Subject: air gripper for our sprue pickers

We build picker robots for injection moulding machines. We need a pneumatic sprue gripper for the end of the arm. It reaches into the open mould, takes the sprue, pulls the runner out and drops it over a granulator. We sell it by size code 2015D: double acting, 20 mm bore, 15 mm cylinder stroke. We need 5,000 a year.

It must hold sprues of 4 to 12 mm and runners of 0.3 kg while the arm accelerates at 30 m/s². On a 12 mm sprue we want at least 60 N from each side at the middle of the gripping faces, at 0.6 MPa. The opening at the tips should be 25 mm or more, because the arm doesn't always stop in the same place. Opening or closing may take 0.1 s.

Mould openings are tight, so keep it within 175 mm long, 60 mm wide and 32 mm thick without fittings, and under 450 g.

Air is filtered, 0.6 MPa and 0.7 MPa at most. It is up to 60 °C at the mould, with plastic dust and release spray. Machines grip every 10 seconds round the clock, and we want two years between overhauls.

Our brackets use four M4 threads, 30 mm across by 16 mm along, on either broad face. Some arms hold the rear face by two M4 threads 28 mm apart. Both air ports are M5, on one narrow side. Customers fit their own 4 mm round cylinder switches.

Works cost should stay below €40, without fittings and switches. Our works turns, mills, grinds, presses and assembles. Nearby suppliers do castings of every kind, forgings, extrusions, plastic and rubber mouldings, sintered parts, springs, heat treatment and plating.

The designer's answer:

**What the sprue asks for**

The runner needs 0.3 kg × (30 + 9.8) m/s² = 12 N of holding force. That is small. The harder demand is 60 N a side on a 12 mm sprue, because the jaws are then far from shut. A grip every 10 s makes about 6 million grips in two years, so joints and seals matter more than peak strength.

The 20 mm bore has 314 mm² of area. It pushes with 188 N at 0.6 MPa and 220 N at 0.7 MPa. The 8 mm rod leaves 264 mm² for the return, so it pulls with 158 N and 185 N. The push shuts the jaws, since gripping needs the larger force.

**Swinging jaws rather than sliding ones**

Parallel jaws would each slide 12.5 mm to open 25 mm. Over the full 15 mm stroke the push gives at best 188 × 15 / (2 × 12.5) = 113 N a side. That would do, but it needs long precise slides in plastic dust, and the €40 aim speaks against them. Two jaws on plain pivots need only reamed holes and ground shafts.

**Two pins on a crosshead**

The piston spreads the jaws' tails through toggle links. The simplest linkage has one pin on the rod's centre line. To reach the same shut angle, its links must be about 25 mm long. They would use about 14 mm of the 15 mm stroke, and when open the pin would stand 8 mm further back, inside the body's nose. Both pairs of links would also have to stack on one pin.

A crosshead with pins 11 mm to each side allows links of 12.7 mm pitch, all in the same two layers. The jaws swing 20 degrees each in 11.1 mm of travel. That leaves 3.9 mm of stroke, so the piston doesn't bottom while gripping.

The links stand 14 degrees off the axis when open and 65 degrees when shut. Shut, each side carries 94 N / cos 65° = 222 N. With a lever of 26.7 mm this gives 5.9 N m, or about 228 N at mid pad, 26 mm from the pivot. With 12 mm between the teeth at mid pad, the jaws stand at 13.7 degrees. The link force is then 106 N and its lever 20.7 mm, which gives 2.2 N m, or 85 N square to the pad and about 82 N straight across the opening. These figures leave out friction.

**Jaws that bite**

Each pad is 30 × 22.5 mm, with more than 200 pyramids at 1.5 mm pitch. Milling them into 10,000 jaws a year would work against the cost aim. The jaws are therefore investment cast in steel, with a slide in the wax die forming the teeth. After casting, the gates are milled off and the bosses faced and reamed. The tooth columns lie a quarter pitch off the middle, so one casting serves both sides: turned over, its teeth fall between the other's. A round relief across the pad shuts to 3.3 mm and so clamps a 4 mm sprue.

**A cylinder that is also the frame**

A steel body would weigh about 300 g and take the gripper past 450 g. The body is aluminium 6063-T6, 36 × 24 mm. It is extruded with its four switch slots, which saves milling them. A tube with a separate front end would add a joint and a seal, and would put bore and rod guide in two pieces. Here the front wall is part of the body, and bore, cap seat and bush seat are cut from the rear in one set-up. The thinnest wall under pressure, 1.5 mm beside the 21 mm cap seat, sees about 0.7 × 10.5 / 1.5 = 4.9 MPa, against a fatigue strength of about 70 MPa.

Two nickel-plated steel plates, stamped from 2.28 mm strip, screw to the 20 mm nose and carry the pivots. The force that spreads the pivots stays within the plates. Of the gripping forces, only the piston's 220 N goes back to the body.

**Small pieces by the thousand**

At 20,000 of each a year, links are blanked with both holes in one stroke, and link pins are cold headed and riveted. The pins' journals are case hardened; their tails stay soft for peening. Pivot shafts are turned in 16MnCr5, case hardened and ground. Rod, piston, magnet holder, cap and spacer post are turned. The crosshead is milled from flat bar, because 5,000 a year is few for a forging die.

**Where the motion ends**

Opening ends when a polyurethane bumper on the piston meets the rear cap. Behind it stand two hard stops: the piston's knob, after 0.5 mm of squeeze, and the 10 mm spacer post, which catches the jaws' tails at about 23 degrees. Dead centre lies near 30 degrees, so the linkage can't lock open.

**Air, seals and switches**

The ports stand 15 and 47 mm from the rear face. Each reaches the bore through a 1.5 mm drilling. The rear one opens into a shallow ramped notch, so the piston seal passes clear of the drilling's edge at assembly. At 200 mm/s the piston sweeps 63 cm³/s. The user's tubes stay on the fixed body, so no hose bends with the jaws. A ring magnet on the piston works the switches.

Seals, guide band, magnet, bumper, sintered bush, circlip and screws are bought.

**Assembly and overhaul**

Bush and rod seal go into the body first. The piston group follows from the rear, then cap and circlip, and the cylinder is leak tested. Links, pins, crosshead and jaws are riveted on the bench, and the rod is screwed into the crosshead. The lower plate, with post and shafts, goes on from below, and the upper plate closes the gripper.

The cap comes out after its circlip. The rod seal is changed through the nose once the rod is out.

**Check against the brief**

- Size code: met; 20 mm bore, 15 mm bare stroke, double acting.
- 60 N on 12 mm: to be tested. The calculated 82 N allows about a quarter for friction.
- Sprues of 4 to 12 mm, 0.3 kg: to be tested. On 12 mm the pads form a 27 degree wedge that pushes the sprue toward the tips. The teeth must give a grip coefficient of about 0.35 at 60 N a side. The pull that frees the runner from the mould has to be asked of the buyer.
- Tip opening 25 mm: met, 27.7 mm between tooth points.
- 0.1 s: to be tested; 11.1 mm at 200 mm/s takes 0.06 s.
- Length, width, thickness: met, at most 159, 54 and 29 mm against 175, 60 and 32, over swinging jaws, links and screw heads.
- 450 g: met by calculation. The pieces add up to about 360 g.
- Air at 0.7 MPa: to be leak tested.
- 60 °C: met; nitrile, polyurethane and acetal, the most sensitive materials, all serve to 80 °C or more. Dust and spray: to be tested, as the pivots have no dust seals.
- Two years: to be tested. I estimate 145 MPa in the jaw's inner edge beside the hub. The cast steel still needs a grade whose fatigue limit lies safely above this.
- Brackets and ports: met; M4 on 30 × 16 mm on both broad faces, M4 28 mm apart at the rear, M5 ports on one narrow side.
- Switches: the 4.1 mm slots take them; whether the magnet works them reliably is to be tested.
- €40: not costed. The extruded slots, cast teeth, stamped plates and links, and headed pins serve it, but suppliers' prices and working times have to be added up before release.

Weak spots: the gripper lets go when air fails, and a 0.3 kg runner can then fly off the moving arm and hit someone. The open jaws and links can also crush a finger. Its instructions therefore allow it to work only behind the moulding machine's guards, and only where these enclose the arm's whole path to the granulator. Whoever installs the robot has to provide any guard that is missing before the first run. The riveted linkage is replaced as one unit. Only 0.45 mm of metal stands between each bracket thread and the switch slot over the top 4 mm; the lower 4 mm of thread has 1 mm or more round it. A tightening torque for the bracket's screws has to be worked out and tried; if the wall bulges, the slots must move inward.

design.py (build123d, millimetres) builds the pieces and their assembly, and ends with product, the parts list, where each made piece names the folder of its shop programs. Its other words: bodies: what moves as one, the first standing still; joins: how the copies of a body hold; joints: a tree, each at 0 in the pose drawn; flexible: thin and springy; stops: copies that meet at the end of a range; loops: pins that close a linkage; order: each copy with the way it comes from, and how far; show: about six seconds of the product at work; stands: false if it is held, hung or bolted down; mounted: what a wall, door or bench holds; set: formed after fitting; part_of: the larger machine; yearly: how many are made in a year; spec: the ratings, loads, sizes and flows of such a product; drives: what moves each axis; tools: tool points with their payload.

FILE: design.py
"""Pneumatic sprue picker gripper a double-acting cylinder shuts two toothed jaws through a crosshead and toggle links."""
from math import asin, atan, cos, degrees, hypot, radians, sin, sqrt, tan

from build123d import *


# Threads and edges
M4, M4_PITCH, M4_CORE = 4, 0.7, 3.3
M5, M5_PITCH, M5_CORE = 5, 0.8, 4.2
DRILL_POINT = 140
TAP_LEAD, TAP_ROOM = 1.5, 1.5  # pitches: the lead of a bottoming tap (form E) beyond the full thread, and the drilled hole beyond its tip
LEAD_IN = 0.3
SEAL_RAMP = 30  # degrees off the axis, where a seal passes

# Body: x runs from its rear face toward the jaws
BODY_W, BODY_T, BODY_L, BODY_CORNER = 36, 24, 73, 0.4
SHOULDER_X, NOSE_T = 63, 20
SLOT_Y, SLOT_D, SLOT_MOUTH, SLOT_SINK = 10.5, 4.1, 3.2, 2  # C-slots for 4 mm round cylinder switches
MOUNT_XS, MOUNT_Y, MOUNT_MOUTH = (23.5, 39.5), 15, 5  # M4 on 30 x 16, for the picker's wrist bracket
MOUNT_THREAD = 8
REAR_HOLE_Y, REAR_MOUTH = 14, 4.4  # M4, 28 apart, for end mounting
REAR_THREAD = 6
PORT_XS, PORT_MOUTH = (15, 47), 5.2  # M5 x 0.8 air ports: the rear one shuts, the front one opens
PORT_THREAD, ORIFICE_D = 4.5, 1.5  # full thread, for a fitting's stud of up to 4 mm
NOTCH_D, NOTCH_DEPTH, NOTCH_END_X = 12.7, 0.45, 16.3  # the rear air way opens into a notch in the bore, so the piston seal passes clear of its edge
FIX_X, FIX_Y = 69, 8
SPOTFACE_D, SPOTFACE_DEPTH = 5.5, 2.2  # a flat start for the tap beside the slot
BORE_D, CYLINDER_STROKE = 20, 15  # of the bare cylinder: the jaws meet after 11.1, so the piston never bottoms while they grip
MOUTH_D = 21
MOUTH_DEPTH = 12
CLIP_X, CLIP_GROOVE_D, CLIP_GROOVE_W = 2.2, 22, 1.1  # groove to DIN 472, size 21
RING_LEAD_D = 21.8  # ramps for the cap's O-ring, at the mouth and on the unloaded side of the circlip groove
ROD_HOLE_D = 9.5  # lets the folded rod seal in, and a drift for a worn bush

# Rear closure
CLIP_T, CLIP_BACK, CLIP_END, CLIP_LUG_D, CLIP_EYE_D = 1, 2.4, 1.4, 4, 2
CLIP_LUG_ANGLE, CLIP_TURN = 22, 35
CAP_D, CAP_STOP_X = 20.9, 13
CAP_FLOAT = 0.2  # its barrel ends so far short of the bore's ramp, which leaves room to fit the circlip
CAP_RING, CAP_CORD = 18, 1.5
CAP_GROOVE_AT, CAP_GROOVE_W, CAP_GROOVE_D = 4, 2, 18.6

# Piston: lengths from its rear face
PISTON_D, PISTON_L = 19.7, 7.4
SEAL_AT, SEAL_GROOVE_W, SEAL_GROOVE_D = 2.5, 2.5, 14
SEAL_W, SEAL_WAIST, SEAL_SQUEEZE = 2.1, 1.5, 0.25
MAGNET_D, MAGNET_BORE, MAGNET_L, MAGNET_PLAY = 19, 12, 4, 0.1
HOLDER_L, HOLDER_BORE, HOLDER_SEAT = 5.5, 6, 1.5  # it sits on the end of the piston's hub
BAND_D, BAND_W, BAND_GAP, BAND_GROOVE_D, BAND_GROOVE_W = 19.94, 3, 1, 17, 3.15
PISTON_THREAD = 9.5  # blind, so that no air passes along the rod's thread
KNOB_D, KNOB_L, KNOB_NECK_D, KNOB_NECK_L = 10, 3, 8.5, 1.5  # the bumper snaps over it; it meets the cap at 0.5 of squeeze
SPANNER_AF = 8  # flats on the knob and on the spacer post
BUMPER_D, BUMPER_BORE, BUMPER_L = 16, 10.4, 3.5

# Rod and its guide
ROD_D, ROD_L, RUNNING_PLAY = 8, 41.5, 0.04
PILOT_L, REAR_STUD_L, FRONT_STUD_L = 3.7, 9.5, 7.8
RELIEF_D, RELIEF_W, STUD_CHAMFER = 3.9, 1.5, 0.6
FLATS_AF, FLATS_L = 7, 6
BUSH_D, BUSH_L, BUSH_LEAD = 11, 12, 1  # ISO 2795 sintered bush
BUSH_OVERSIZE = 0.03  # as sold, outside (r7) and inside (E7); pressed in on an m5 mandrel its bore is 8.01, with 0.05 of play
GLAND_X, GLAND_D, GLAND_W, GLAND_WALL = 63, 12, 3.5, 1.5  # groove for an 8 x 12 x 3 rod seal, ahead of the bush
ROD_SEAL_W, LIP_T, LIP_L, HEEL_GAP, WIPER_L = 3, 0.5, 1.6, 0.15, 0.8

# Side plates
PLATE_T = 2.28  # 13 gauge strip
PLATE_REAR_X, PLATE_FRONT_X = 63.3, 123.8
PLATE_FRONT_R, PLATE_REAR_R, PLATE_EDGE_R = 8, 2, 0.7
OPEN_XS, OPEN_Y, OPEN_D = (80, 94), 14, 4
SINK_HOLE_D, SINK_D = 6, 9
POST_X = 106
POST_D = 10  # the hard stop of the jaws' tails at 23 degrees, 7 short of the linkage's dead centre
POST_SPIGOT_D, POST_SPIGOT_L, POST_EDGE, POST_MOUTH, POST_FLATS_L = 7, 0.6, 0.2, 6.1, 6
PIVOT_X, PIVOT_Y = 117, 6.5
SHAFT_D, SHAFT_THREAD = 8, 8
SPIGOT_D, SPIGOT_L, SPIGOT_FLAT, SPIGOT_PLAY = 6, 2, 0.45, 0.1  # D-shaped, so that a shaft can't turn with its screws

# Jaw, lying shut: x from its pivot toward the tip, y away from the other jaw
JAW_OPEN, JAW_RANGE = 15.5, 20  # degrees, as it stands and at most
ARM_T, ARM_EDGE, BOSS_BLEND = 6, 0.8, 1.5
HUB_D, HUB_L = 10.5, 19.7
KNEE, KNEE_D, KNEE_L = (-22, 16), 7.5, 10
ARM_BACK = [(17.5, 0), (2.5, 4), (-20.5, 18)]
ARM_BELLY = [(-23, 14), (-8, 0.8), (-4, -4.5), (-1.5, -5.5)]  # stops on the spacer post, carries the tension round the hub and clears the other jaw
PAD_X, PAD_L, PAD_W, PAD_T = 11, 30, 22.5, 4.5
PAD_CORNER, PAD_HEEL, PAD_EDGE = 4.5, 1, 0.6
RIB_L, RIB_W, RIB_H, RIB_EDGE = 28, 10, 2, 0.8
TOOTH_PITCH, TOOTH_FOOT, TOOTH_TIP, TOOTH_H = 1.5, 1.45, 0.15, 0.8
SPRUE_ROWS, SPRUE_R = (3, 4, 5), 2  # rows of teeth that give way to the round relief

# Crosshead, links and pins
CROSS_Y, CROSS_W = 11, 7
LINK_PITCH, LINK_EYE_D, LINK_WAIST_R, LINK_T = 12.7, 9, 20, 1.52
PIN_D, PIN_L, TAIL_D = 4, 10.3, 3
PEEN_D, PEEN_H = 3.8, 0.6

# Screws: tightened to 1.2 N m, with thread adhesive
SUNK_L, SUNK_HEAD_D, SUNK_HEAD_H = 10, 8.96, 2.48  # ISO 10642 M4
BUTTON_L, BUTTON_D, BUTTON_H, BUTTON_RIM, BUTTON_TOP, BUTTON_DOME = 8, 7.6, 2.2, 0.3, 3.2, 4  # ISO 7380 M4
KEY_AF, KEY_DEPTH, SCREW_TIP = 2.5, 1.6, 0.4

# Worked out from the sizes above
RAMP_L = (MOUTH_D - BORE_D) / 2 / tan(radians(SEAL_RAMP))
RING_LEAD_L = (RING_LEAD_D - MOUTH_D) / 2 / tan(radians(SEAL_RAMP))
CAP_X = CLIP_X + CLIP_T  # air and bumper hold cap and circlip against the groove's rear wall
NOTCH_Y = (NOTCH_D - BORE_D) / 2 - NOTCH_DEPTH
PISTON_HUB_L = PISTON_L + MAGNET_L + MAGNET_PLAY + HOLDER_SEAT
STACK_L = PISTON_HUB_L - HOLDER_SEAT + HOLDER_L
PISTON_HOME_X = CAP_STOP_X + BUMPER_L
BORE_END_X = PISTON_HOME_X + STACK_L + CYLINDER_STROKE
BUSH_X = GLAND_X - GLAND_WALL - BUSH_L
TOOTH_FLANK = degrees(atan((TOOTH_FOOT - TOOTH_TIP) / 2 / TOOTH_H))
TOOTH_ROOT = TOOTH_H * (TOOTH_FOOT - TOOTH_PITCH / 2) / (TOOTH_FOOT - TOOTH_TIP)  # below the gripper's middle plane, where meshed teeth are half a pitch wide
PLATE_FACE = NOSE_T / 2 + PLATE_T
AXIS_Z = PLATE_FACE + BUTTON_H
MOUNT_HOLES = [(x, side * MOUNT_Y) for side in (1, -1) for x in MOUNT_XS[::side]]
FIX_HOLES = [(FIX_X, FIX_Y), (FIX_X, -FIX_Y)]
POST_HOLES = [(POST_X, 0)]
SUNK_HOLES = FIX_HOLES + POST_HOLES
OPEN_HOLES = [(x, side * OPEN_Y) for side in (1, -1) for x in OPEN_XS[::side]]
PIVOTS = [(PIVOT_X, PIVOT_Y), (PIVOT_X, -PIVOT_Y)]
UP = (Align.CENTER, Align.CENTER, Align.MIN)


def knee_at(opening):
    """The knee pin of the +y jaw, opened by so many degrees."""
    a = radians(opening)
    return PIVOT_X + KNEE[0] * cos(a) - KNEE[1] * sin(a), PIVOT_Y + KNEE[0] * sin(a) + KNEE[1] * cos(a)


def link_angle(opening):
    return degrees(asin((knee_at(opening)[1] - CROSS_Y) / LINK_PITCH))


def crosshead_at(opening):
    return knee_at(opening)[0] - LINK_PITCH * cos(radians(link_angle(opening)))


def on_plate(points):
    """Places on the gripper, measured from a plate's rear edge."""
    return [(x - PLATE_REAR_X, y) for x, y in points]


def half_section(steps, plane=Plane.XZ):
    """Half the section of a round shape, from its (diameter, height) corners."""
    with BuildSketch(plane) as section:
        with BuildLine():
            Polyline([(d / 2, h) for d, h in steps], close=True)
        make_face()
    return section.sketch


def round_shape(steps):
    """A round cutter or ring about z."""
    with BuildPart() as shape:
        revolve(half_section(steps), Axis.Z)
    return shape.part


def point_length(d):
    return d / 2 / tan(radians(DRILL_POINT / 2))


def groove(surface, d, at, width):
    return [(surface, at), (d, at), (d, at + width), (surface, at + width)]


def tap_depth(thread, pitch):
    """How deep the tap's tip goes to leave so much full thread."""
    return thread + TAP_LEAD * pitch


def drill_depth(thread, pitch):
    return tap_depth(thread, pitch) + TAP_ROOM * pitch


def tapped_hole(d, pitch, core, mouth, thread, flat=False):
    """Countersink, full thread, the tap's lead, and the tap drill with a pointed or flat end, from z = 0 down."""
    tap, drill = tap_depth(thread, pitch), drill_depth(thread, pitch)
    point = 0 if flat else point_length(core)
    return round_shape([(0, 0), (mouth, 0), (d, (d - mouth) / 2), (d, -tap), (core, -tap), (core, -drill), (0, -drill - point)])


def beside_flats(across, d):
    """What two spanner flats take off a round of diameter d."""
    with BuildSketch() as waste:
        with GridLocations(across + d, 0, 2, 1):
            Rectangle(d, d)
    return waste.sketch


def spigot_outline(play=0):
    """A round with one flat, toward -x."""
    r = (SPIGOT_D - play) / 2
    with BuildSketch() as outline:
        Circle(r)
        split(bisect_by=Plane.YZ.offset(SPIGOT_FLAT - r))
    return outline.sketch


def body_section():
    """The extruded section, across x."""
    with BuildSketch(Plane.YZ) as section:
        RectangleRounded(BODY_W, BODY_T, BODY_CORNER)
        with GridLocations(2 * SLOT_Y, BODY_T - 2 * SLOT_SINK, 2, 2):
            Circle(SLOT_D / 2, mode=Mode.SUBTRACT)
        with GridLocations(2 * SLOT_Y, BODY_T, 2, 2):
            Rectangle(SLOT_MOUTH, 2 * SLOT_SINK, mode=Mode.SUBTRACT)
    return section.sketch


def make_body():
    bore = [
        (0, 0), (RING_LEAD_D, 0), (MOUTH_D, RING_LEAD_L), *groove(MOUTH_D, CLIP_GROOVE_D, CLIP_X, CLIP_GROOVE_W)[:-1],  # mouth and circlip groove
        (RING_LEAD_D, CLIP_X + CLIP_GROOVE_W), (MOUTH_D, CLIP_X + CLIP_GROOVE_W + RING_LEAD_L),  # ramp out of the groove
        (MOUTH_D, MOUTH_DEPTH), (BORE_D, MOUTH_DEPTH + RAMP_L), (BORE_D, BORE_END_X),  # cap seat and cylinder
        (BUSH_D + 2 * LEAD_IN, BORE_END_X), (BUSH_D, BORE_END_X + LEAD_IN), (BUSH_D, BUSH_X + BUSH_L),  # bush seat
        (ROD_HOLE_D, BUSH_X + BUSH_L), *groove(ROD_HOLE_D, GLAND_D, GLAND_X, GLAND_W),  # rod seal's groove
        (ROD_HOLE_D, BODY_L - LEAD_IN), (ROD_HOLE_D + 2 * LEAD_IN, BODY_L), (0, BODY_L)]
    notch = round_shape([(0, MOUTH_DEPTH), (NOTCH_D, MOUTH_DEPTH), (NOTCH_D, NOTCH_END_X), (0, NOTCH_END_X + NOTCH_D / 2 / tan(radians(SEAL_RAMP)))])
    mount_hole = tapped_hole(M4, M4_PITCH, M4_CORE, MOUNT_MOUTH, MOUNT_THREAD)
    rear_hole = tapped_hole(M4, M4_PITCH, M4_CORE, REAR_MOUTH, REAR_THREAD)
    port = tapped_hole(M5, M5_PITCH, M5_CORE, PORT_MOUTH, PORT_THREAD, flat=True)
    with BuildPart() as body:
        extrude(body_section(), BODY_L)
        revolve(half_section(bore, Plane.YX), Axis.X, mode=Mode.SUBTRACT)
        with Locations(Plane.YZ), Locations((NOTCH_Y, 0)):
            add(notch, mode=Mode.SUBTRACT)
        with Locations(*MOUNT_HOLES):
            Hole(M4_CORE / 2)
        for side in (1, -1):
            face = Plane((0, 0, 0), (1, 0, 0), (0, 0, side))
            with BuildSketch(face.offset(NOSE_T / 2)):  # plate seat
                with Locations((SHOULDER_X, 0)):
                    Rectangle(BODY_L - SHOULDER_X, BODY_W, align=(Align.MIN, Align.CENTER))
            extrude(amount=BODY_T, mode=Mode.SUBTRACT)
            with Locations(face.offset(NOSE_T / 2)), Locations(*FIX_HOLES):
                CounterBoreHole(M4 / 2, SPOTFACE_D / 2, SPOTFACE_DEPTH)
            with Locations(face.offset(BODY_T / 2)), Locations(*MOUNT_HOLES):
                add(mount_hole, mode=Mode.SUBTRACT)
        with Locations(*[Plane((0, side * REAR_HOLE_Y, 0), z_dir=(-1, 0, 0)) for side in (1, -1)]):
            add(rear_hole, mode=Mode.SUBTRACT)
        with Locations(*[Plane((x, -BODY_W / 2, 0), z_dir=(0, -1, 0)) for x in PORT_XS]):
            add(port, mode=Mode.SUBTRACT)
            Hole(ORIFICE_D / 2, BODY_W / 2)
    return body.part


def make_side_plate():
    shaft_seat = spigot_outline()
    with BuildPart() as plate:
        with BuildSketch() as outline:
            Rectangle(PLATE_FRONT_X - PLATE_REAR_X, BODY_W, align=(Align.MIN, Align.CENTER))
            fillet(outline.vertices().group_by(Axis.X)[-1], PLATE_FRONT_R)
            fillet(outline.vertices().group_by(Axis.X)[0], PLATE_REAR_R)
        extrude(amount=PLATE_T)
        fillet(plate.edges().group_by(Axis.Z)[-1], PLATE_EDGE_R)
        with Locations(Plane.XY.offset(PLATE_T)):
            for places, d in ((FIX_HOLES, SINK_HOLE_D), (POST_HOLES, POST_SPIGOT_D)):
                with Locations(*on_plate(places)):
                    CounterSinkHole(d / 2, SINK_D / 2, counter_sink_angle=90)
            with Locations(*on_plate(OPEN_HOLES)):
                CounterSinkHole(OPEN_D / 2, OPEN_D / 2 + LEAD_IN, counter_sink_angle=90)
        with BuildSketch():
            with Locations(*on_plate(PIVOTS)):
                add(shaft_seat)
        extrude(amount=PLATE_T, mode=Mode.SUBTRACT)
    return plate.part


def tooth_places():
    """(x, z) of every tooth that stands wholly on the pad. The columns lie a quarter pitch off the middle,
    so the teeth of the other jaw, which is turned over, fall between them: empty jaws meet flank on flank, with their points free."""
    rows, columns = round(PAD_L / TOOTH_PITCH), round(PAD_W / TOOTH_PITCH) - 1
    grid = [((row + 0.5) * TOOTH_PITCH, (column + 0.75) * TOOTH_PITCH - PAD_W / 2) for row in range(rows) if row not in SPRUE_ROWS for column in range(columns)]

    def inside(from_end, z, corner):
        reach = TOOTH_FOOT / 2 + corner
        return hypot(max(reach - from_end, 0), max(abs(z) + reach - PAD_W / 2, 0)) < corner

    return [(PAD_X + x, z) for x, z in grid if inside(x, z, PAD_HEEL) and inside(PAD_L - x, z, PAD_CORNER)]


def jaw_arm():
    """Neck and cranked tail, blended into the hub and the knee boss."""
    with BuildPart() as arm:
        with BuildSketch():
            Polygon(*ARM_BACK, *ARM_BELLY, (ARM_BACK[0][0], ARM_BELLY[-1][1]), align=None)
        extrude(amount=ARM_T / 2, both=True)
        fillet(arm.edges().filter_by(Plane.XY), ARM_EDGE)
        with Locations(KNEE):
            Cylinder(KNEE_D / 2, KNEE_L)
        fillet(arm.edges(Select.NEW), BOSS_BLEND)
        Cylinder(HUB_D / 2, HUB_L)
        fillet(arm.edges(Select.NEW), BOSS_BLEND)
    return arm.part


def make_jaw():
    tooth_roots = Plane.XZ.offset(PIVOT_Y - TOOTH_ROOT)
    pad_back = Plane.XZ.offset(PIVOT_Y - PAD_T)
    arm = jaw_arm()
    with BuildPart() as jaw:
        with BuildSketch(tooth_roots) as pad:
            with Locations((PAD_X, 0)):
                Rectangle(PAD_L, PAD_W, align=(Align.MIN, Align.CENTER))
            fillet(pad.vertices().group_by(Axis.X)[-1], PAD_CORNER)
            fillet(pad.vertices().group_by(Axis.X)[0], PAD_HEEL)
        extrude(amount=TOOTH_ROOT - PAD_T)
        with BuildSketch(pad_back) as rib:
            with Locations((PAD_X, 0)):
                Rectangle(RIB_L, RIB_W, align=(Align.MIN, Align.CENTER))
            fillet(rib.vertices().group_by(Axis.X)[-1], 2 * RIB_EDGE)
        extrude(amount=-RIB_H)
        fillet(jaw.edges(Select.LAST).filter_by(Plane.XZ).filter_by_position(Axis.X, PAD_X + PAD_HEEL, PAD_X + PAD_L), RIB_EDGE)  # the rib's foot and top
        fillet(jaw.edges().group_by(Axis.X)[-1].sort_by(Axis.Y)[-1], PAD_EDGE)  # runs on all round the back
        add(arm)
        for centre, d, length in (((0, 0), SHAFT_D, HUB_L), (KNEE, PIN_D, KNEE_L)):
            with Locations(*[Plane((*centre, side * length / 2), z_dir=(0, 0, side)) for side in (1, -1)]):
                CounterSinkHole(d / 2, d / 2 + LEAD_IN, counter_sink_angle=90)
        with Locations((PAD_X + (SPRUE_ROWS[1] + 0.5) * TOOTH_PITCH, TOOTH_ROOT - TOOTH_H - PIVOT_Y)):  # round relief: it shuts to 3.3, so it clamps a 4 mm sprue
            Hole(SPRUE_R)
        with BuildSketch(tooth_roots):
            with Locations(*tooth_places()):
                Rectangle(TOOTH_FOOT, TOOTH_FOOT)
        extrude(amount=TOOTH_H, taper=TOOTH_FLANK)
    return jaw.part


def link_outline():
    """Two eyes and a waist, the first eye at the origin."""
    r, half = LINK_EYE_D / 2, LINK_PITCH / 2
    waist_centre = sqrt((r + LINK_WAIST_R) ** 2 - half ** 2)
    x, y = (r / (r + LINK_WAIST_R) * v for v in (half, waist_centre))
    with BuildSketch() as outline:
        with BuildLine():
            ThreePointArc((x, y), (-r, 0), (x, -y))
            RadiusArc((x, -y), (LINK_PITCH - x, -y), LINK_WAIST_R)
            ThreePointArc((LINK_PITCH - x, -y), (LINK_PITCH + r, 0), (LINK_PITCH - x, y))
            RadiusArc((LINK_PITCH - x, y), (x, y), LINK_WAIST_R)
        make_face()
    return outline.sketch


def make_link():
    with BuildPart() as link:
        extrude(link_outline(), LINK_T, dir=(0, 0, 1))
        with Locations((0, 0), (LINK_PITCH, 0)):
            Hole(TAIL_D / 2)
    return link.part


def make_link_pin():
    """A shouldered rivet, with both ends peened."""
    with BuildPart() as pin:
        Cylinder((PIN_D - RUNNING_PLAY) / 2, PIN_L)
        Cylinder(TAIL_D / 2, PIN_L + 2 * LINK_T)
        with Locations(*[(0, 0, side * (PIN_L / 2 + LINK_T + PEEN_H / 2)) for side in (1, -1)]):
            Cylinder(PEEN_D / 2, PEEN_H)
        rims = pin.edges().filter_by(GeomType.CIRCLE).sort_by(Axis.Z)
        fillet([rims[0], rims[-1]], LEAD_IN)
    return pin.part


def make_crosshead():
    with BuildPart() as crosshead:
        with BuildSketch():
            SlotCenterToCenter(2 * CROSS_Y, CROSS_W, rotation=90)
        extrude(amount=KNEE_L / 2, both=True)
        with Locations(*[Plane((0, y, side * KNEE_L / 2), z_dir=(0, 0, side)) for y in (CROSS_Y, -CROSS_Y) for side in (1, -1)]):
            CounterSinkHole(PIN_D / 2, PIN_D / 2 + LEAD_IN, counter_sink_angle=90)
        with Locations(Plane.ZY.offset(CROSS_W / 2)):  # tapped for the rod
            CounterSinkHole(M5 / 2, M5 / 2 + LEAD_IN, counter_sink_angle=90)
    return crosshead.part


def stud(shoulder, length, way):
    """An M5 stud with its relief, from its shoulder to its tip."""
    steps = [(RELIEF_D, 0), (RELIEF_D, RELIEF_W), (M5, RELIEF_W), (M5, length - STUD_CHAMFER), (M5 - 2 * STUD_CHAMFER, length), (0, length)]
    return [(d, shoulder + way * h) for d, h in steps]


def make_rod():
    """z = 0 is the shoulder that the magnet holder bears on. Both studs are drawn up to a shoulder, with thread adhesive."""
    d, pilot = ROD_D - RUNNING_PLAY, HOLDER_BORE - RUNNING_PLAY
    ramp = LEAD_IN / tan(radians(SEAL_RAMP))
    with BuildPart() as rod:
        revolve(half_section([
            *stud(-PILOT_L, REAR_STUD_L, -1)[::-1], (pilot - 2 * LEAD_IN, -PILOT_L), (pilot, LEAD_IN - PILOT_L), (pilot, 0),
            (d, 0), (d, ROD_L - ramp), (d - 2 * LEAD_IN, ROD_L), *stud(ROD_L, FRONT_STUD_L, 1)]), Axis.Z)
        with BuildSketch(Plane.XZ):  # spanner flats, which run out in a ramp so that they pass the rod seal
            x, z = FLATS_AF / 2, ROD_L - FLATS_L
            Polygon((x, ROD_L), (x, z), (ROD_D, z - (ROD_D - x) / tan(radians(SEAL_RAMP))), (ROD_D, ROD_L), align=None)
        flat = extrude(amount=ROD_D, both=True, mode=Mode.PRIVATE)
        with PolarLocations(0, 2):
            add(flat, mode=Mode.SUBTRACT)
    return rod.part


def make_piston():
    hub = MAGNET_BORE - MAGNET_PLAY
    rod_thread = tapped_hole(M5, M5_PITCH, M5_CORE, M5 + 2 * LEAD_IN, PISTON_THREAD)
    with BuildPart() as piston:
        revolve(half_section([
            (0, -KNOB_L), (KNOB_D - 2 * LEAD_IN, -KNOB_L), (KNOB_D, LEAD_IN - KNOB_L), (KNOB_D, -KNOB_NECK_L), (KNOB_NECK_D, -KNOB_NECK_L),
            (KNOB_NECK_D, 0), (PISTON_D - 2 * LEAD_IN, 0), (PISTON_D, LEAD_IN), *groove(PISTON_D, SEAL_GROOVE_D, SEAL_AT, SEAL_GROOVE_W),
            (PISTON_D, PISTON_L - LEAD_IN), (PISTON_D - 2 * LEAD_IN, PISTON_L),
            (hub, PISTON_L), (hub, PISTON_HUB_L - LEAD_IN), (hub - 2 * LEAD_IN, PISTON_HUB_L), (0, PISTON_HUB_L)]), Axis.Z)
        with Locations((0, 0, PISTON_HUB_L)):
            add(rod_thread, mode=Mode.SUBTRACT)
        extrude(beside_flats(SPANNER_AF, KNOB_D), -KNOB_L, mode=Mode.SUBTRACT)
    return piston.part


def make_magnet_holder():
    with BuildPart() as holder:
        revolve(half_section([
            (0, HOLDER_SEAT), (MAGNET_BORE, HOLDER_SEAT), (MAGNET_BORE, LEAD_IN), (MAGNET_BORE + 2 * LEAD_IN, 0),
            (PISTON_D - 2 * LEAD_IN, 0), (PISTON_D, LEAD_IN), *groove(PISTON_D, BAND_GROOVE_D, (HOLDER_L - BAND_GROOVE_W) / 2, BAND_GROOVE_W),
            (PISTON_D, HOLDER_L - LEAD_IN), (PISTON_D - 2 * LEAD_IN, HOLDER_L), (0, HOLDER_L)]), Axis.Z)
        with Locations((0, 0, HOLDER_L)):
            CounterSinkHole(HOLDER_BORE / 2, HOLDER_BORE / 2 + LEAD_IN, counter_sink_angle=90)
    return holder.part


def cap_outline():
    """Both ends of the cap's cone, which stops on the bore's ramp while the circlip is fitted."""
    barrel = MOUTH_DEPTH - CAP_FLOAT - CAP_X
    length = CAP_STOP_X - CAP_X
    return [(CAP_D, barrel), (CAP_D - 2 * (length - barrel) * tan(radians(SEAL_RAMP)), length)]


def make_rear_cap():
    with BuildPart() as cap:
        revolve(half_section([
            (0, 0), (CAP_D - 2 * LEAD_IN, 0), (CAP_D, LEAD_IN), *groove(CAP_D, CAP_GROOVE_D, CAP_GROOVE_AT, CAP_GROOVE_W),
            *cap_outline(), (0, CAP_STOP_X - CAP_X)]), Axis.Z)
    return cap.part


def make_pivot_shaft():
    length = NOSE_T + 2 * SPIGOT_L
    with BuildPart() as shaft:
        Cylinder((SPIGOT_D - SPIGOT_PLAY) / 2, length)
        chamfer(shaft.edges().filter_by(GeomType.CIRCLE), LEAD_IN)
        split(bisect_by=Plane.YZ.offset(SPIGOT_FLAT - (SPIGOT_D - SPIGOT_PLAY) / 2))
        Cylinder((SHAFT_D - RUNNING_PLAY) / 2, NOSE_T)
        with Locations(Plane.XY.offset(length / 2), Plane.YX.offset(length / 2)):
            CounterBoreHole(M4_CORE / 2, M4 / 2, tap_depth(SHAFT_THREAD, M4_PITCH))
    return shaft.part


def make_spacer_post():
    """A spigot at each end locates it in the plates; its flats lie clear of the jaws' tails."""
    length = NOSE_T + 2 * POST_SPIGOT_L
    with BuildPart() as post:
        Cylinder(POST_D / 2, NOSE_T)
        chamfer(post.edges().filter_by(GeomType.CIRCLE), LEAD_IN)
        Cylinder((POST_SPIGOT_D - SPIGOT_PLAY) / 2, length)
        rims = post.edges().filter_by(GeomType.CIRCLE).sort_by(Axis.Z)
        chamfer([rims[0], rims[-1]], POST_EDGE)
        extrude(Plane.XY.offset(NOSE_T / 2) * beside_flats(SPANNER_AF, POST_D), -POST_FLATS_L, mode=Mode.SUBTRACT)
        with Locations(Plane.XY.offset(length / 2), Plane.YX.offset(length / 2)):
            CounterSinkHole(M4 / 2, POST_MOUTH / 2, counter_sink_angle=90)
    return post.part


def make_rod_bush():
    with BuildPart() as bush:
        d, bore = BUSH_D + BUSH_OVERSIZE, ROD_D + BUSH_OVERSIZE
        revolve(half_section([(0, 0), (d - 2 * LEAD_IN, 0), (d, BUSH_LEAD), (d, BUSH_L - BUSH_LEAD), (d - 2 * LEAD_IN, BUSH_L), (0, BUSH_L)]), Axis.Z)
        with Locations(Plane.XY.offset(BUSH_L), Plane.YX):
            CounterSinkHole(bore / 2, bore / 2 + LEAD_IN, counter_sink_angle=90)
    return bush.part


def make_magnet():
    with BuildPart() as magnet:
        Cylinder(MAGNET_D / 2, MAGNET_L, align=UP)
        Hole(MAGNET_BORE / 2)
    return magnet.part


def make_guide_band():
    with BuildPart() as band:
        Cylinder(BAND_D / 2, BAND_W)
        Hole(BAND_GROOVE_D / 2)
        with Locations((-BAND_D / 2, 0)):
            Box(BAND_D, BAND_GAP, BAND_W, mode=Mode.SUBTRACT)
    return band.part


def make_bumper():
    with BuildPart() as bumper:
        Cylinder(BUMPER_D / 2, BUMPER_L, align=UP)
        with Locations(Plane.YX):
            CounterBoreHole(KNOB_NECK_D / 2, BUMPER_BORE / 2, BUMPER_L - KNOB_NECK_L)
    return bumper.part


def make_piston_seal():
    """A two-way profile ring: two round beads and a waist, at its free size."""
    height = (BORE_D - SEAL_GROOVE_D) / 2 + 2 * SEAL_SQUEEZE
    with BuildPart() as seal:
        with BuildSketch(Plane.XZ):
            with Locations(((BORE_D + SEAL_GROOVE_D) / 4, 0)):
                SlotOverall(height, SEAL_W)
                with GridLocations(0, 2 * SEAL_W - SEAL_WAIST, 1, 2):
                    Circle(SEAL_W - SEAL_WAIST, mode=Mode.SUBTRACT)
        revolve(axis=Axis.Z)
    return seal.part


def make_rod_seal():
    """A U-ring with a wiper lip, at its free size: its heel is at z = 0, and its two sealing lips face the air, toward -z."""
    inner, outer = ROD_D - 2 * SEAL_SQUEEZE, GLAND_D + 2 * SEAL_SQUEEZE
    heel, wiper = ROD_D + 2 * HEEL_GAP, ROD_D - SEAL_SQUEEZE
    with BuildPart() as ring:
        revolve(half_section([
            (heel, 0), (heel, LIP_L - ROD_SEAL_W), (inner, -ROD_SEAL_W), (inner + 2 * LIP_T, -ROD_SEAL_W), ((inner + outer) / 2, LIP_L - ROD_SEAL_W),
            (outer - 2 * LIP_T, -ROD_SEAL_W), (outer, -ROD_SEAL_W), (GLAND_D - 2 * HEEL_GAP, LIP_L - ROD_SEAL_W), (GLAND_D - 2 * HEEL_GAP, 0),
            (heel + 2 * LIP_T, 0), (wiper + 2 * LIP_T, WIPER_L), (wiper, WIPER_L)]), Axis.Z)
    return ring.part


def make_cap_seal():
    with BuildPart() as ring:
        Torus((CAP_RING + CAP_CORD) / 2, CAP_CORD / 2)
    return ring.part


def make_circlip():
    """As it sits in its groove, with the gap toward +x."""
    r = CLIP_GROOVE_D / 2
    with BuildPart() as clip:
        with BuildSketch():
            Circle(r)
            with Locations(((CLIP_BACK - CLIP_END) / 2, 0)):
                Circle(r - (CLIP_BACK + CLIP_END) / 2, mode=Mode.SUBTRACT)
            gap = CLIP_GROOVE_D * tan(radians(CLIP_LUG_ANGLE))
            Polygon((0, 0), (CLIP_GROOVE_D, -gap), (CLIP_GROOVE_D, gap), align=None, mode=Mode.SUBTRACT)
            with PolarLocations((CAP_D - CLIP_LUG_D) / 2, 2, -CLIP_LUG_ANGLE, 2 * CLIP_LUG_ANGLE, endpoint=True):
                Circle(CLIP_LUG_D / 2)
                Circle(CLIP_EYE_D / 2, mode=Mode.SUBTRACT)
        extrude(amount=CLIP_T)
    return clip.part


def make_countersunk_screw():
    with BuildPart() as screw:
        revolve(half_section([(0, 0), (SUNK_HEAD_D, 0), (M4, -SUNK_HEAD_H), (M4, SCREW_TIP - SUNK_L), (M4 - 2 * SCREW_TIP, -SUNK_L), (0, -SUNK_L)]), Axis.Z)
        with BuildSketch():
            RegularPolygon(KEY_AF / 2, 6, major_radius=False)
        extrude(amount=-KEY_DEPTH, mode=Mode.SUBTRACT)
    return screw.part


def make_button_screw():
    with BuildPart() as screw:
        with BuildSketch(Plane.XZ):
            with BuildLine():
                rest = Polyline((BUTTON_TOP / 2, BUTTON_H), (0, BUTTON_H), (0, -BUTTON_L), (M4 / 2 - SCREW_TIP, -BUTTON_L),
                                (M4 / 2, SCREW_TIP - BUTTON_L), (M4 / 2, 0), (BUTTON_D / 2, 0), (BUTTON_D / 2, BUTTON_RIM))
                RadiusArc(rest @ 0, rest @ 1, BUTTON_DOME)
            make_face()
        revolve(axis=Axis.Z)
        with BuildSketch(Plane.XY.offset(BUTTON_H)):
            RegularPolygon(KEY_AF / 2, 6, major_radius=False)
        extrude(amount=-KEY_DEPTH, mode=Mode.SUBTRACT)
    return screw.part


# The linkage as it stands, and the piston's travel from there to its two stops
KNEE_X, KNEE_Y = knee_at(JAW_OPEN)
CROSS_X = crosshead_at(JAW_OPEN)
ROD_X = CROSS_X - CROSS_W / 2 - ROD_L
PISTON_X = ROD_X - STACK_L
OPEN, SHUT = crosshead_at(JAW_RANGE) - CROSS_X, crosshead_at(0) - CROSS_X  # the bumper touches the cap; the teeth mesh
JAW_SWING = [-JAW_OPEN, JAW_RANGE - JAW_OPEN]
LINK_SWING = [link_angle(opening) - link_angle(JAW_OPEN) for opening in (JAW_RANGE, 0)]


def on_axis(x):
    """A round piece in the cylinder, its z toward the jaws."""
    return Location(Plane((x, 0, AXIS_Z), (0, 1, 0), (1, 0, 0)))


def level(x, y, z=0, turn=0, flip=False):
    """A piece at z above the cylinder's axis, turned about the upright, and upside down if flipped."""
    return Location((x, y, AXIS_Z + z), (0, 0, turn)) * Rot(X=180 * flip)


if __name__ == "__main__":
    plate, jaw, link, pin, shaft = make_side_plate(), make_jaw(), make_link(), make_link_pin(), make_pivot_shaft()
    sunk, button = make_countersunk_screw(), make_button_screw()
    sunk_z = PLATE_FACE - (SINK_D - SUNK_HEAD_D) / 2
    assembly = Compound(children=[
        level(0, 0) * make_body(),  # Body-1
        on_axis(BUSH_X) * make_rod_bush(),  # Rod bush-1
        on_axis(GLAND_X + GLAND_W) * make_rod_seal(),  # Rod seal-1
        on_axis(CAP_X) * make_rear_cap(),  # Rear cap-1
        on_axis(CAP_X + CAP_GROOVE_AT + CAP_GROOVE_W / 2) * make_cap_seal(),  # Cap seal-1
        on_axis(CLIP_X) * Rot(Z=CLIP_TURN) * make_circlip(),  # Circlip-1
        on_axis(ROD_X) * make_rod(),  # Rod-1
        on_axis(PISTON_X) * make_piston(),  # Piston-1
        on_axis(PISTON_X + SEAL_AT + SEAL_GROOVE_W / 2) * make_piston_seal(),  # Piston seal-1
        on_axis(PISTON_X - BUMPER_L) * make_bumper(),  # Bumper-1
        on_axis(PISTON_X + PISTON_L) * make_magnet(),  # Magnet-1
        on_axis(ROD_X - HOLDER_L) * make_magnet_holder(),  # Magnet holder-1
        on_axis(ROD_X - HOLDER_L / 2) * Rot(Z=180) * make_guide_band(),  # Guide band-1
        level(CROSS_X, 0) * make_crosshead(),  # Crosshead-1
        *[level(CROSS_X, side * CROSS_Y, z, side * link_angle(JAW_OPEN)) * link for side in (1, -1) for z in (-PIN_L / 2 - LINK_T, PIN_L / 2)],  # Link
        *[level(x, side * y) * pin for side in (1, -1) for x, y in ((CROSS_X, CROSS_Y), (KNEE_X, KNEE_Y))],  # Link pin
        *[level(PIVOT_X, side * PIVOT_Y, 0, side * JAW_OPEN, side < 0) * jaw for side in (1, -1)],  # Jaw
        *[level(x, y) * shaft for x, y in PIVOTS],  # Pivot shaft
        level(POST_X, 0) * make_spacer_post(),  # Spacer post-1
        *[level(PLATE_REAR_X, 0, side * NOSE_T / 2, flip=side < 0) * plate for side in (-1, 1)],  # Side plate
        *[level(x, y, side * sunk_z, flip=side < 0) * sunk for side in (-1, 1) for x, y in SUNK_HOLES],  # Countersunk screw
        *[level(x, y, side * PLATE_FACE, flip=side < 0) * button for side in (-1, 1) for x, y in PIVOTS],  # Button screw
    ])

REAR, FRONT, ABOVE, BELOW = [-1, 0, 0], [1, 0, 0], [0, 0, 1], [0, 0, -1]
GRIP = [PIVOT_X + PAD_X + PAD_L / 2, 0, AXIS_Z]

# Supply: filtered air, 0.6 MPa rated and 0.7 MPa at most, from the robot's 5/2 valve to the two M5 ports.
# The gripper is sold without fittings, tubes or switches, and has no electric part.
# It lets go without air. Its linkage is open, so it works only behind the moulding machine's guards.
product = {
    "name": "Pneumatic sprue picker gripper",
    "yearly": 5000,
    "part_of": "sprue picker robot",
    "stands": False,
    "mounted": ["Body-1"],
    "pieces": {
        "Body": {"folder": "body", "material": "aluminium 6063-T6", "finish": "anodised aluminium"},
        "Side plate": {"folder": "side_plate", "material": "steel DC01", "finish": "nickel"},
        "Jaw": {"folder": "jaw", "material": "cast steel", "finish": "nickel"},
        "Link": {"folder": "link", "material": "steel C45", "finish": "nickel"},
        "Link pin": {"folder": "link_pin", "material": "cold-heading steel C10C", "finish": "blackened steel", "set": True},
        "Crosshead": {"folder": "crosshead", "material": "steel C45", "finish": "nickel",
                      "threads": [{"male": False, "d": M5, "pitch": M5_PITCH, "from": [-CROSS_W / 2, 0, 0], "to": [CROSS_W / 2, 0, 0]}]},
        "Rod": {"folder": "rod", "material": "stainless steel 420", "finish": "stainless steel",
                "threads": [{"male": True, "d": M5, "pitch": M5_PITCH, "from": [0, 0, ROD_L + RELIEF_W], "to": [0, 0, ROD_L + FRONT_STUD_L]},
                            {"male": True, "d": M5, "pitch": M5_PITCH, "from": [0, 0, -PILOT_L - RELIEF_W], "to": [0, 0, -PILOT_L - REAR_STUD_L]}]},
        "Piston": {"folder": "piston", "material": "aluminium 6061-T6", "finish": "aluminium",
                   "threads": [{"male": False, "d": M5, "pitch": M5_PITCH, "from": [0, 0, PISTON_HUB_L], "to": [0, 0, PISTON_HUB_L - PISTON_THREAD]}]},
        "Magnet holder": {"folder": "magnet_holder", "material": "aluminium 6061-T6", "finish": "aluminium"},
        "Rear cap": {"folder": "rear_cap", "material": "aluminium 6061-T6", "finish": "anodised aluminium"},
        "Pivot shaft": {"folder": "pivot_shaft", "material": "case-hardening steel 16MnCr5", "finish": "blackened steel"},
        "Spacer post": {"folder": "spacer_post", "material": "free-cutting steel 11SMnPb30", "finish": "nickel"},
        "Rod bush": {"bought": "oiled sintered bronze bush ISO 2795 8 E7 x 11 r7 x 12", "material": "sintered bronze", "finish": "bronze", "grams": 3.5},
        "Rod seal": {"bought": "pneumatic rod seal with wiper lip NBR 8 x 12 x 3", "material": "rubber NBR", "finish": "black rubber", "grams": 0.2},
        "Cap seal": {"bought": "ORING 18x1.5", "material": "rubber NBR"},
        "Piston seal": {"bought": "two-way pneumatic piston seal NBR 20 x 14 x 2.1", "material": "rubber NBR", "finish": "black rubber", "grams": 0.4},
        "Guide band": {"bought": "slit piston guide ring 20 x 17 x 3", "material": "acetal (POM)", "finish": "white plastic", "grams": 0.4, "flexible": True},
        "Magnet": {"bought": "bonded ferrite ring magnet 19 x 12 x 4", "material": "ferrite", "finish": "dark grey plastic", "grams": 2.5},
        "Bumper": {"bought": "snap-on polyurethane cylinder bumper 16 x 8.5 x 3.5", "material": "TPU", "finish": "#d9a441 plastic", "grams": 0.5},
        "Circlip": {"bought": "internal circlip DIN 472 21 x 1", "material": "spring steel", "finish": "blackened steel", "grams": 1, "flexible": True},
        "Countersunk screw": {"bought": "ISO10642 M4x10", "finish": "stainless steel"},
        "Button screw": {"bought": "ISO7380 M4x8", "finish": "stainless steel"},
    },
    "bodies": {
        "frame": ["Body-1"],
        "piston": ["Rod-1", "Piston-1", "Piston seal-1", "Bumper-1", "Magnet-1", "Magnet holder-1", "Guide band-1", "Crosshead-1"],
        "left links": ["Link-1", "Link-2", "Link pin-1", "Link pin-2"],
        "right links": ["Link-3", "Link-4", "Link pin-3", "Link pin-4"],
        "left jaw": ["Jaw-1"],
        "right jaw": ["Jaw-2"],
    },
    "joins": [  # the adhesive that locks both ends of the rod and all ten screws is not listed
        ["Rod bush-1", "Body-1", "press"],
        ["Bumper-1", "Piston-1", "snap"],
        *[[f"Link pin-{first + p}", f"Link-{first + k}", "stake"] for first in (1, 3) for p in (0, 1) for k in (0, 1)],
    ],
    "joints": [
        {"name": "stroke", "type": "slide", "on": "frame", "moves": "piston", "at": [BUSH_X + BUSH_L / 2, 0, AXIS_Z], "axis": FRONT, "range": [OPEN, SHUT]},
        {"name": "left link", "type": "hinge", "on": "piston", "moves": "left links", "at": [CROSS_X, CROSS_Y, AXIS_Z], "axis": ABOVE, "range": LINK_SWING},
        {"name": "right link", "type": "hinge", "on": "piston", "moves": "right links", "at": [CROSS_X, -CROSS_Y, AXIS_Z], "axis": BELOW, "range": LINK_SWING},
        {"name": "left jaw", "type": "hinge", "on": "frame", "moves": "left jaw", "at": [PIVOT_X, PIVOT_Y, AXIS_Z], "axis": ABOVE, "range": JAW_SWING},
        {"name": "right jaw", "type": "hinge", "on": "frame", "moves": "right jaw", "at": [PIVOT_X, -PIVOT_Y, AXIS_Z], "axis": BELOW, "range": JAW_SWING},
    ],
    "loops": [
        {"between": ["left links", "left jaw"], "at": [KNEE_X, KNEE_Y, AXIS_Z], "axis": ABOVE},
        {"between": ["right links", "right jaw"], "at": [KNEE_X, -KNEE_Y, AXIS_Z], "axis": ABOVE},
    ],
    "stops": [
        {"joint": "stroke", "at": OPEN, "between": ["Bumper-1", "Rear cap-1"]},
        {"joint": "stroke", "at": SHUT, "between": ["Jaw-1", "Jaw-2"]},
    ],
    "drives": [{"joint": "stroke", "by": ["Body-1", "Piston-1"], "rated": 188, "peak": 220, "speed": 200}],  # shutting, at 0.6 and 0.7 MPa; it opens with 158 and 185 N
    "tools": [{"on": "Jaw-1", "at": GRIP, "payload_kg": 0.3}],
    "order": [
        {"put": ["Body-1"]},
        {"put": ["Rod bush-1"], "from": REAR, "travel": 70},  # pressed to its shoulder on a sizing mandrel of 8.01
        {"put": ["Rod seal-1"], "from": FRONT, "travel": 15},  # folded, it springs into its groove; a worn one is hooked out the same way
        {"group": "piston", "steps": [
            {"put": ["Piston-1"]},  # hub up, with its flats in a slotted nest
            {"put": ["Piston seal-1"], "from": FRONT, "travel": 15},
            {"put": ["Magnet-1"], "from": FRONT, "travel": 10},
            {"put": ["Magnet holder-1"], "from": FRONT, "travel": 10},
            {"put": ["Guide band-1"], "from": FRONT, "travel": 10},
            {"put": ["Rod-1"], "from": FRONT, "travel": 20},  # drawn up by its flats to 2 N m
            {"put": ["Bumper-1"], "from": REAR, "travel": 10},
        ]},
        {"put": ["@piston"], "from": REAR, "travel": 90},  # greased, through a sleeve that covers the circlip groove
        {"group": "cap", "steps": [{"put": ["Rear cap-1"]}, {"put": ["Cap seal-1"], "from": FRONT, "travel": 12}]},
        {"put": ["@cap"], "from": REAR, "travel": 20},
        {"put": ["Circlip-1"], "from": REAR, "travel": 10},
        {"group": "linkage", "steps": [
            {"put": ["Link-1", "Link-3"]},
            {"put": ["Link pin-1", "Link pin-2", "Link pin-3", "Link pin-4"], "from": ABOVE, "travel": 10},  # the lower tails are peened at once, so the pins stand fast
            {"put": ["Crosshead-1"], "from": ABOVE, "travel": 20},
            {"put": ["Jaw-1", "Jaw-2"], "from": ABOVE, "travel": 25},
            {"put": ["Link-2", "Link-4"], "from": ABOVE, "travel": 10},
        ]},
        {"put": ["@linkage"], "from": FRONT, "travel": 15},  # the rod is pushed right out and screwed into the crosshead by its flats
        {"group": "lower plate", "steps": [
            {"put": ["Side plate-1"]},
            {"put": ["Spacer post-1"], "from": ABOVE, "travel": 10},
            {"put": ["Countersunk screw-3"], "from": BELOW, "travel": 15},  # the post is held by its flats
            *[step for k in (1, 2) for step in ({"put": [f"Pivot shaft-{k}"], "from": ABOVE, "travel": 25}, {"put": [f"Button screw-{k}"], "from": BELOW, "travel": 15})],
        ]},
        {"put": ["@lower plate"], "from": BELOW, "travel": 30},
        {"put": ["Countersunk screw-1", "Countersunk screw-2"], "from": BELOW, "travel": 15},
        {"put": ["Side plate-2"], "from": ABOVE, "travel": 10},
        {"put": ["Countersunk screw-4", "Countersunk screw-5", "Countersunk screw-6", "Button screw-3", "Button screw-4"], "from": ABOVE, "travel": 15},
    ],
    "show": [
        {"move": {"stroke": OPEN}, "seconds": 0.6},
        {"move": {"stroke": SHUT}, "seconds": 1.4},
        {"move": {"stroke": SHUT}, "seconds": 0.8},
        {"move": {"stroke": OPEN}, "seconds": 1.4},
        {"move": {"stroke": SHUT}, "seconds": 0.5},
        {"move": {"stroke": SHUT}, "seconds": 0.6},
        {"move": {"stroke": 0}, "seconds": 0.7},
    ],
    "spec": {
        "grams": 360,
        "size": [158, None, None],
        "mates": [["Body-1", "M5"], ["Body-1", "M4"]],
        "work": [{"drive": "stroke", "by": "fluid", "out": "left jaw", "travel": JAW_RANGE, "newtons": 1600, "rated": 188}],  # 60 N at mid pad or more, on sprues up to 12 mm
        "loads": [{"in": "Body-1", "bar": 7}, {"joint": "stroke", "newtons": 220}],
        "flows": [{"of": "air", "bar": 7, "in": [x, 1 - BODY_W / 2, AXIS_Z], "out": [x, (BORE_D + BUMPER_D) / 4, AXIS_Z], "bore": ORIFICE_D} for x in PORT_XS],  # each port to its chamber
    },
}
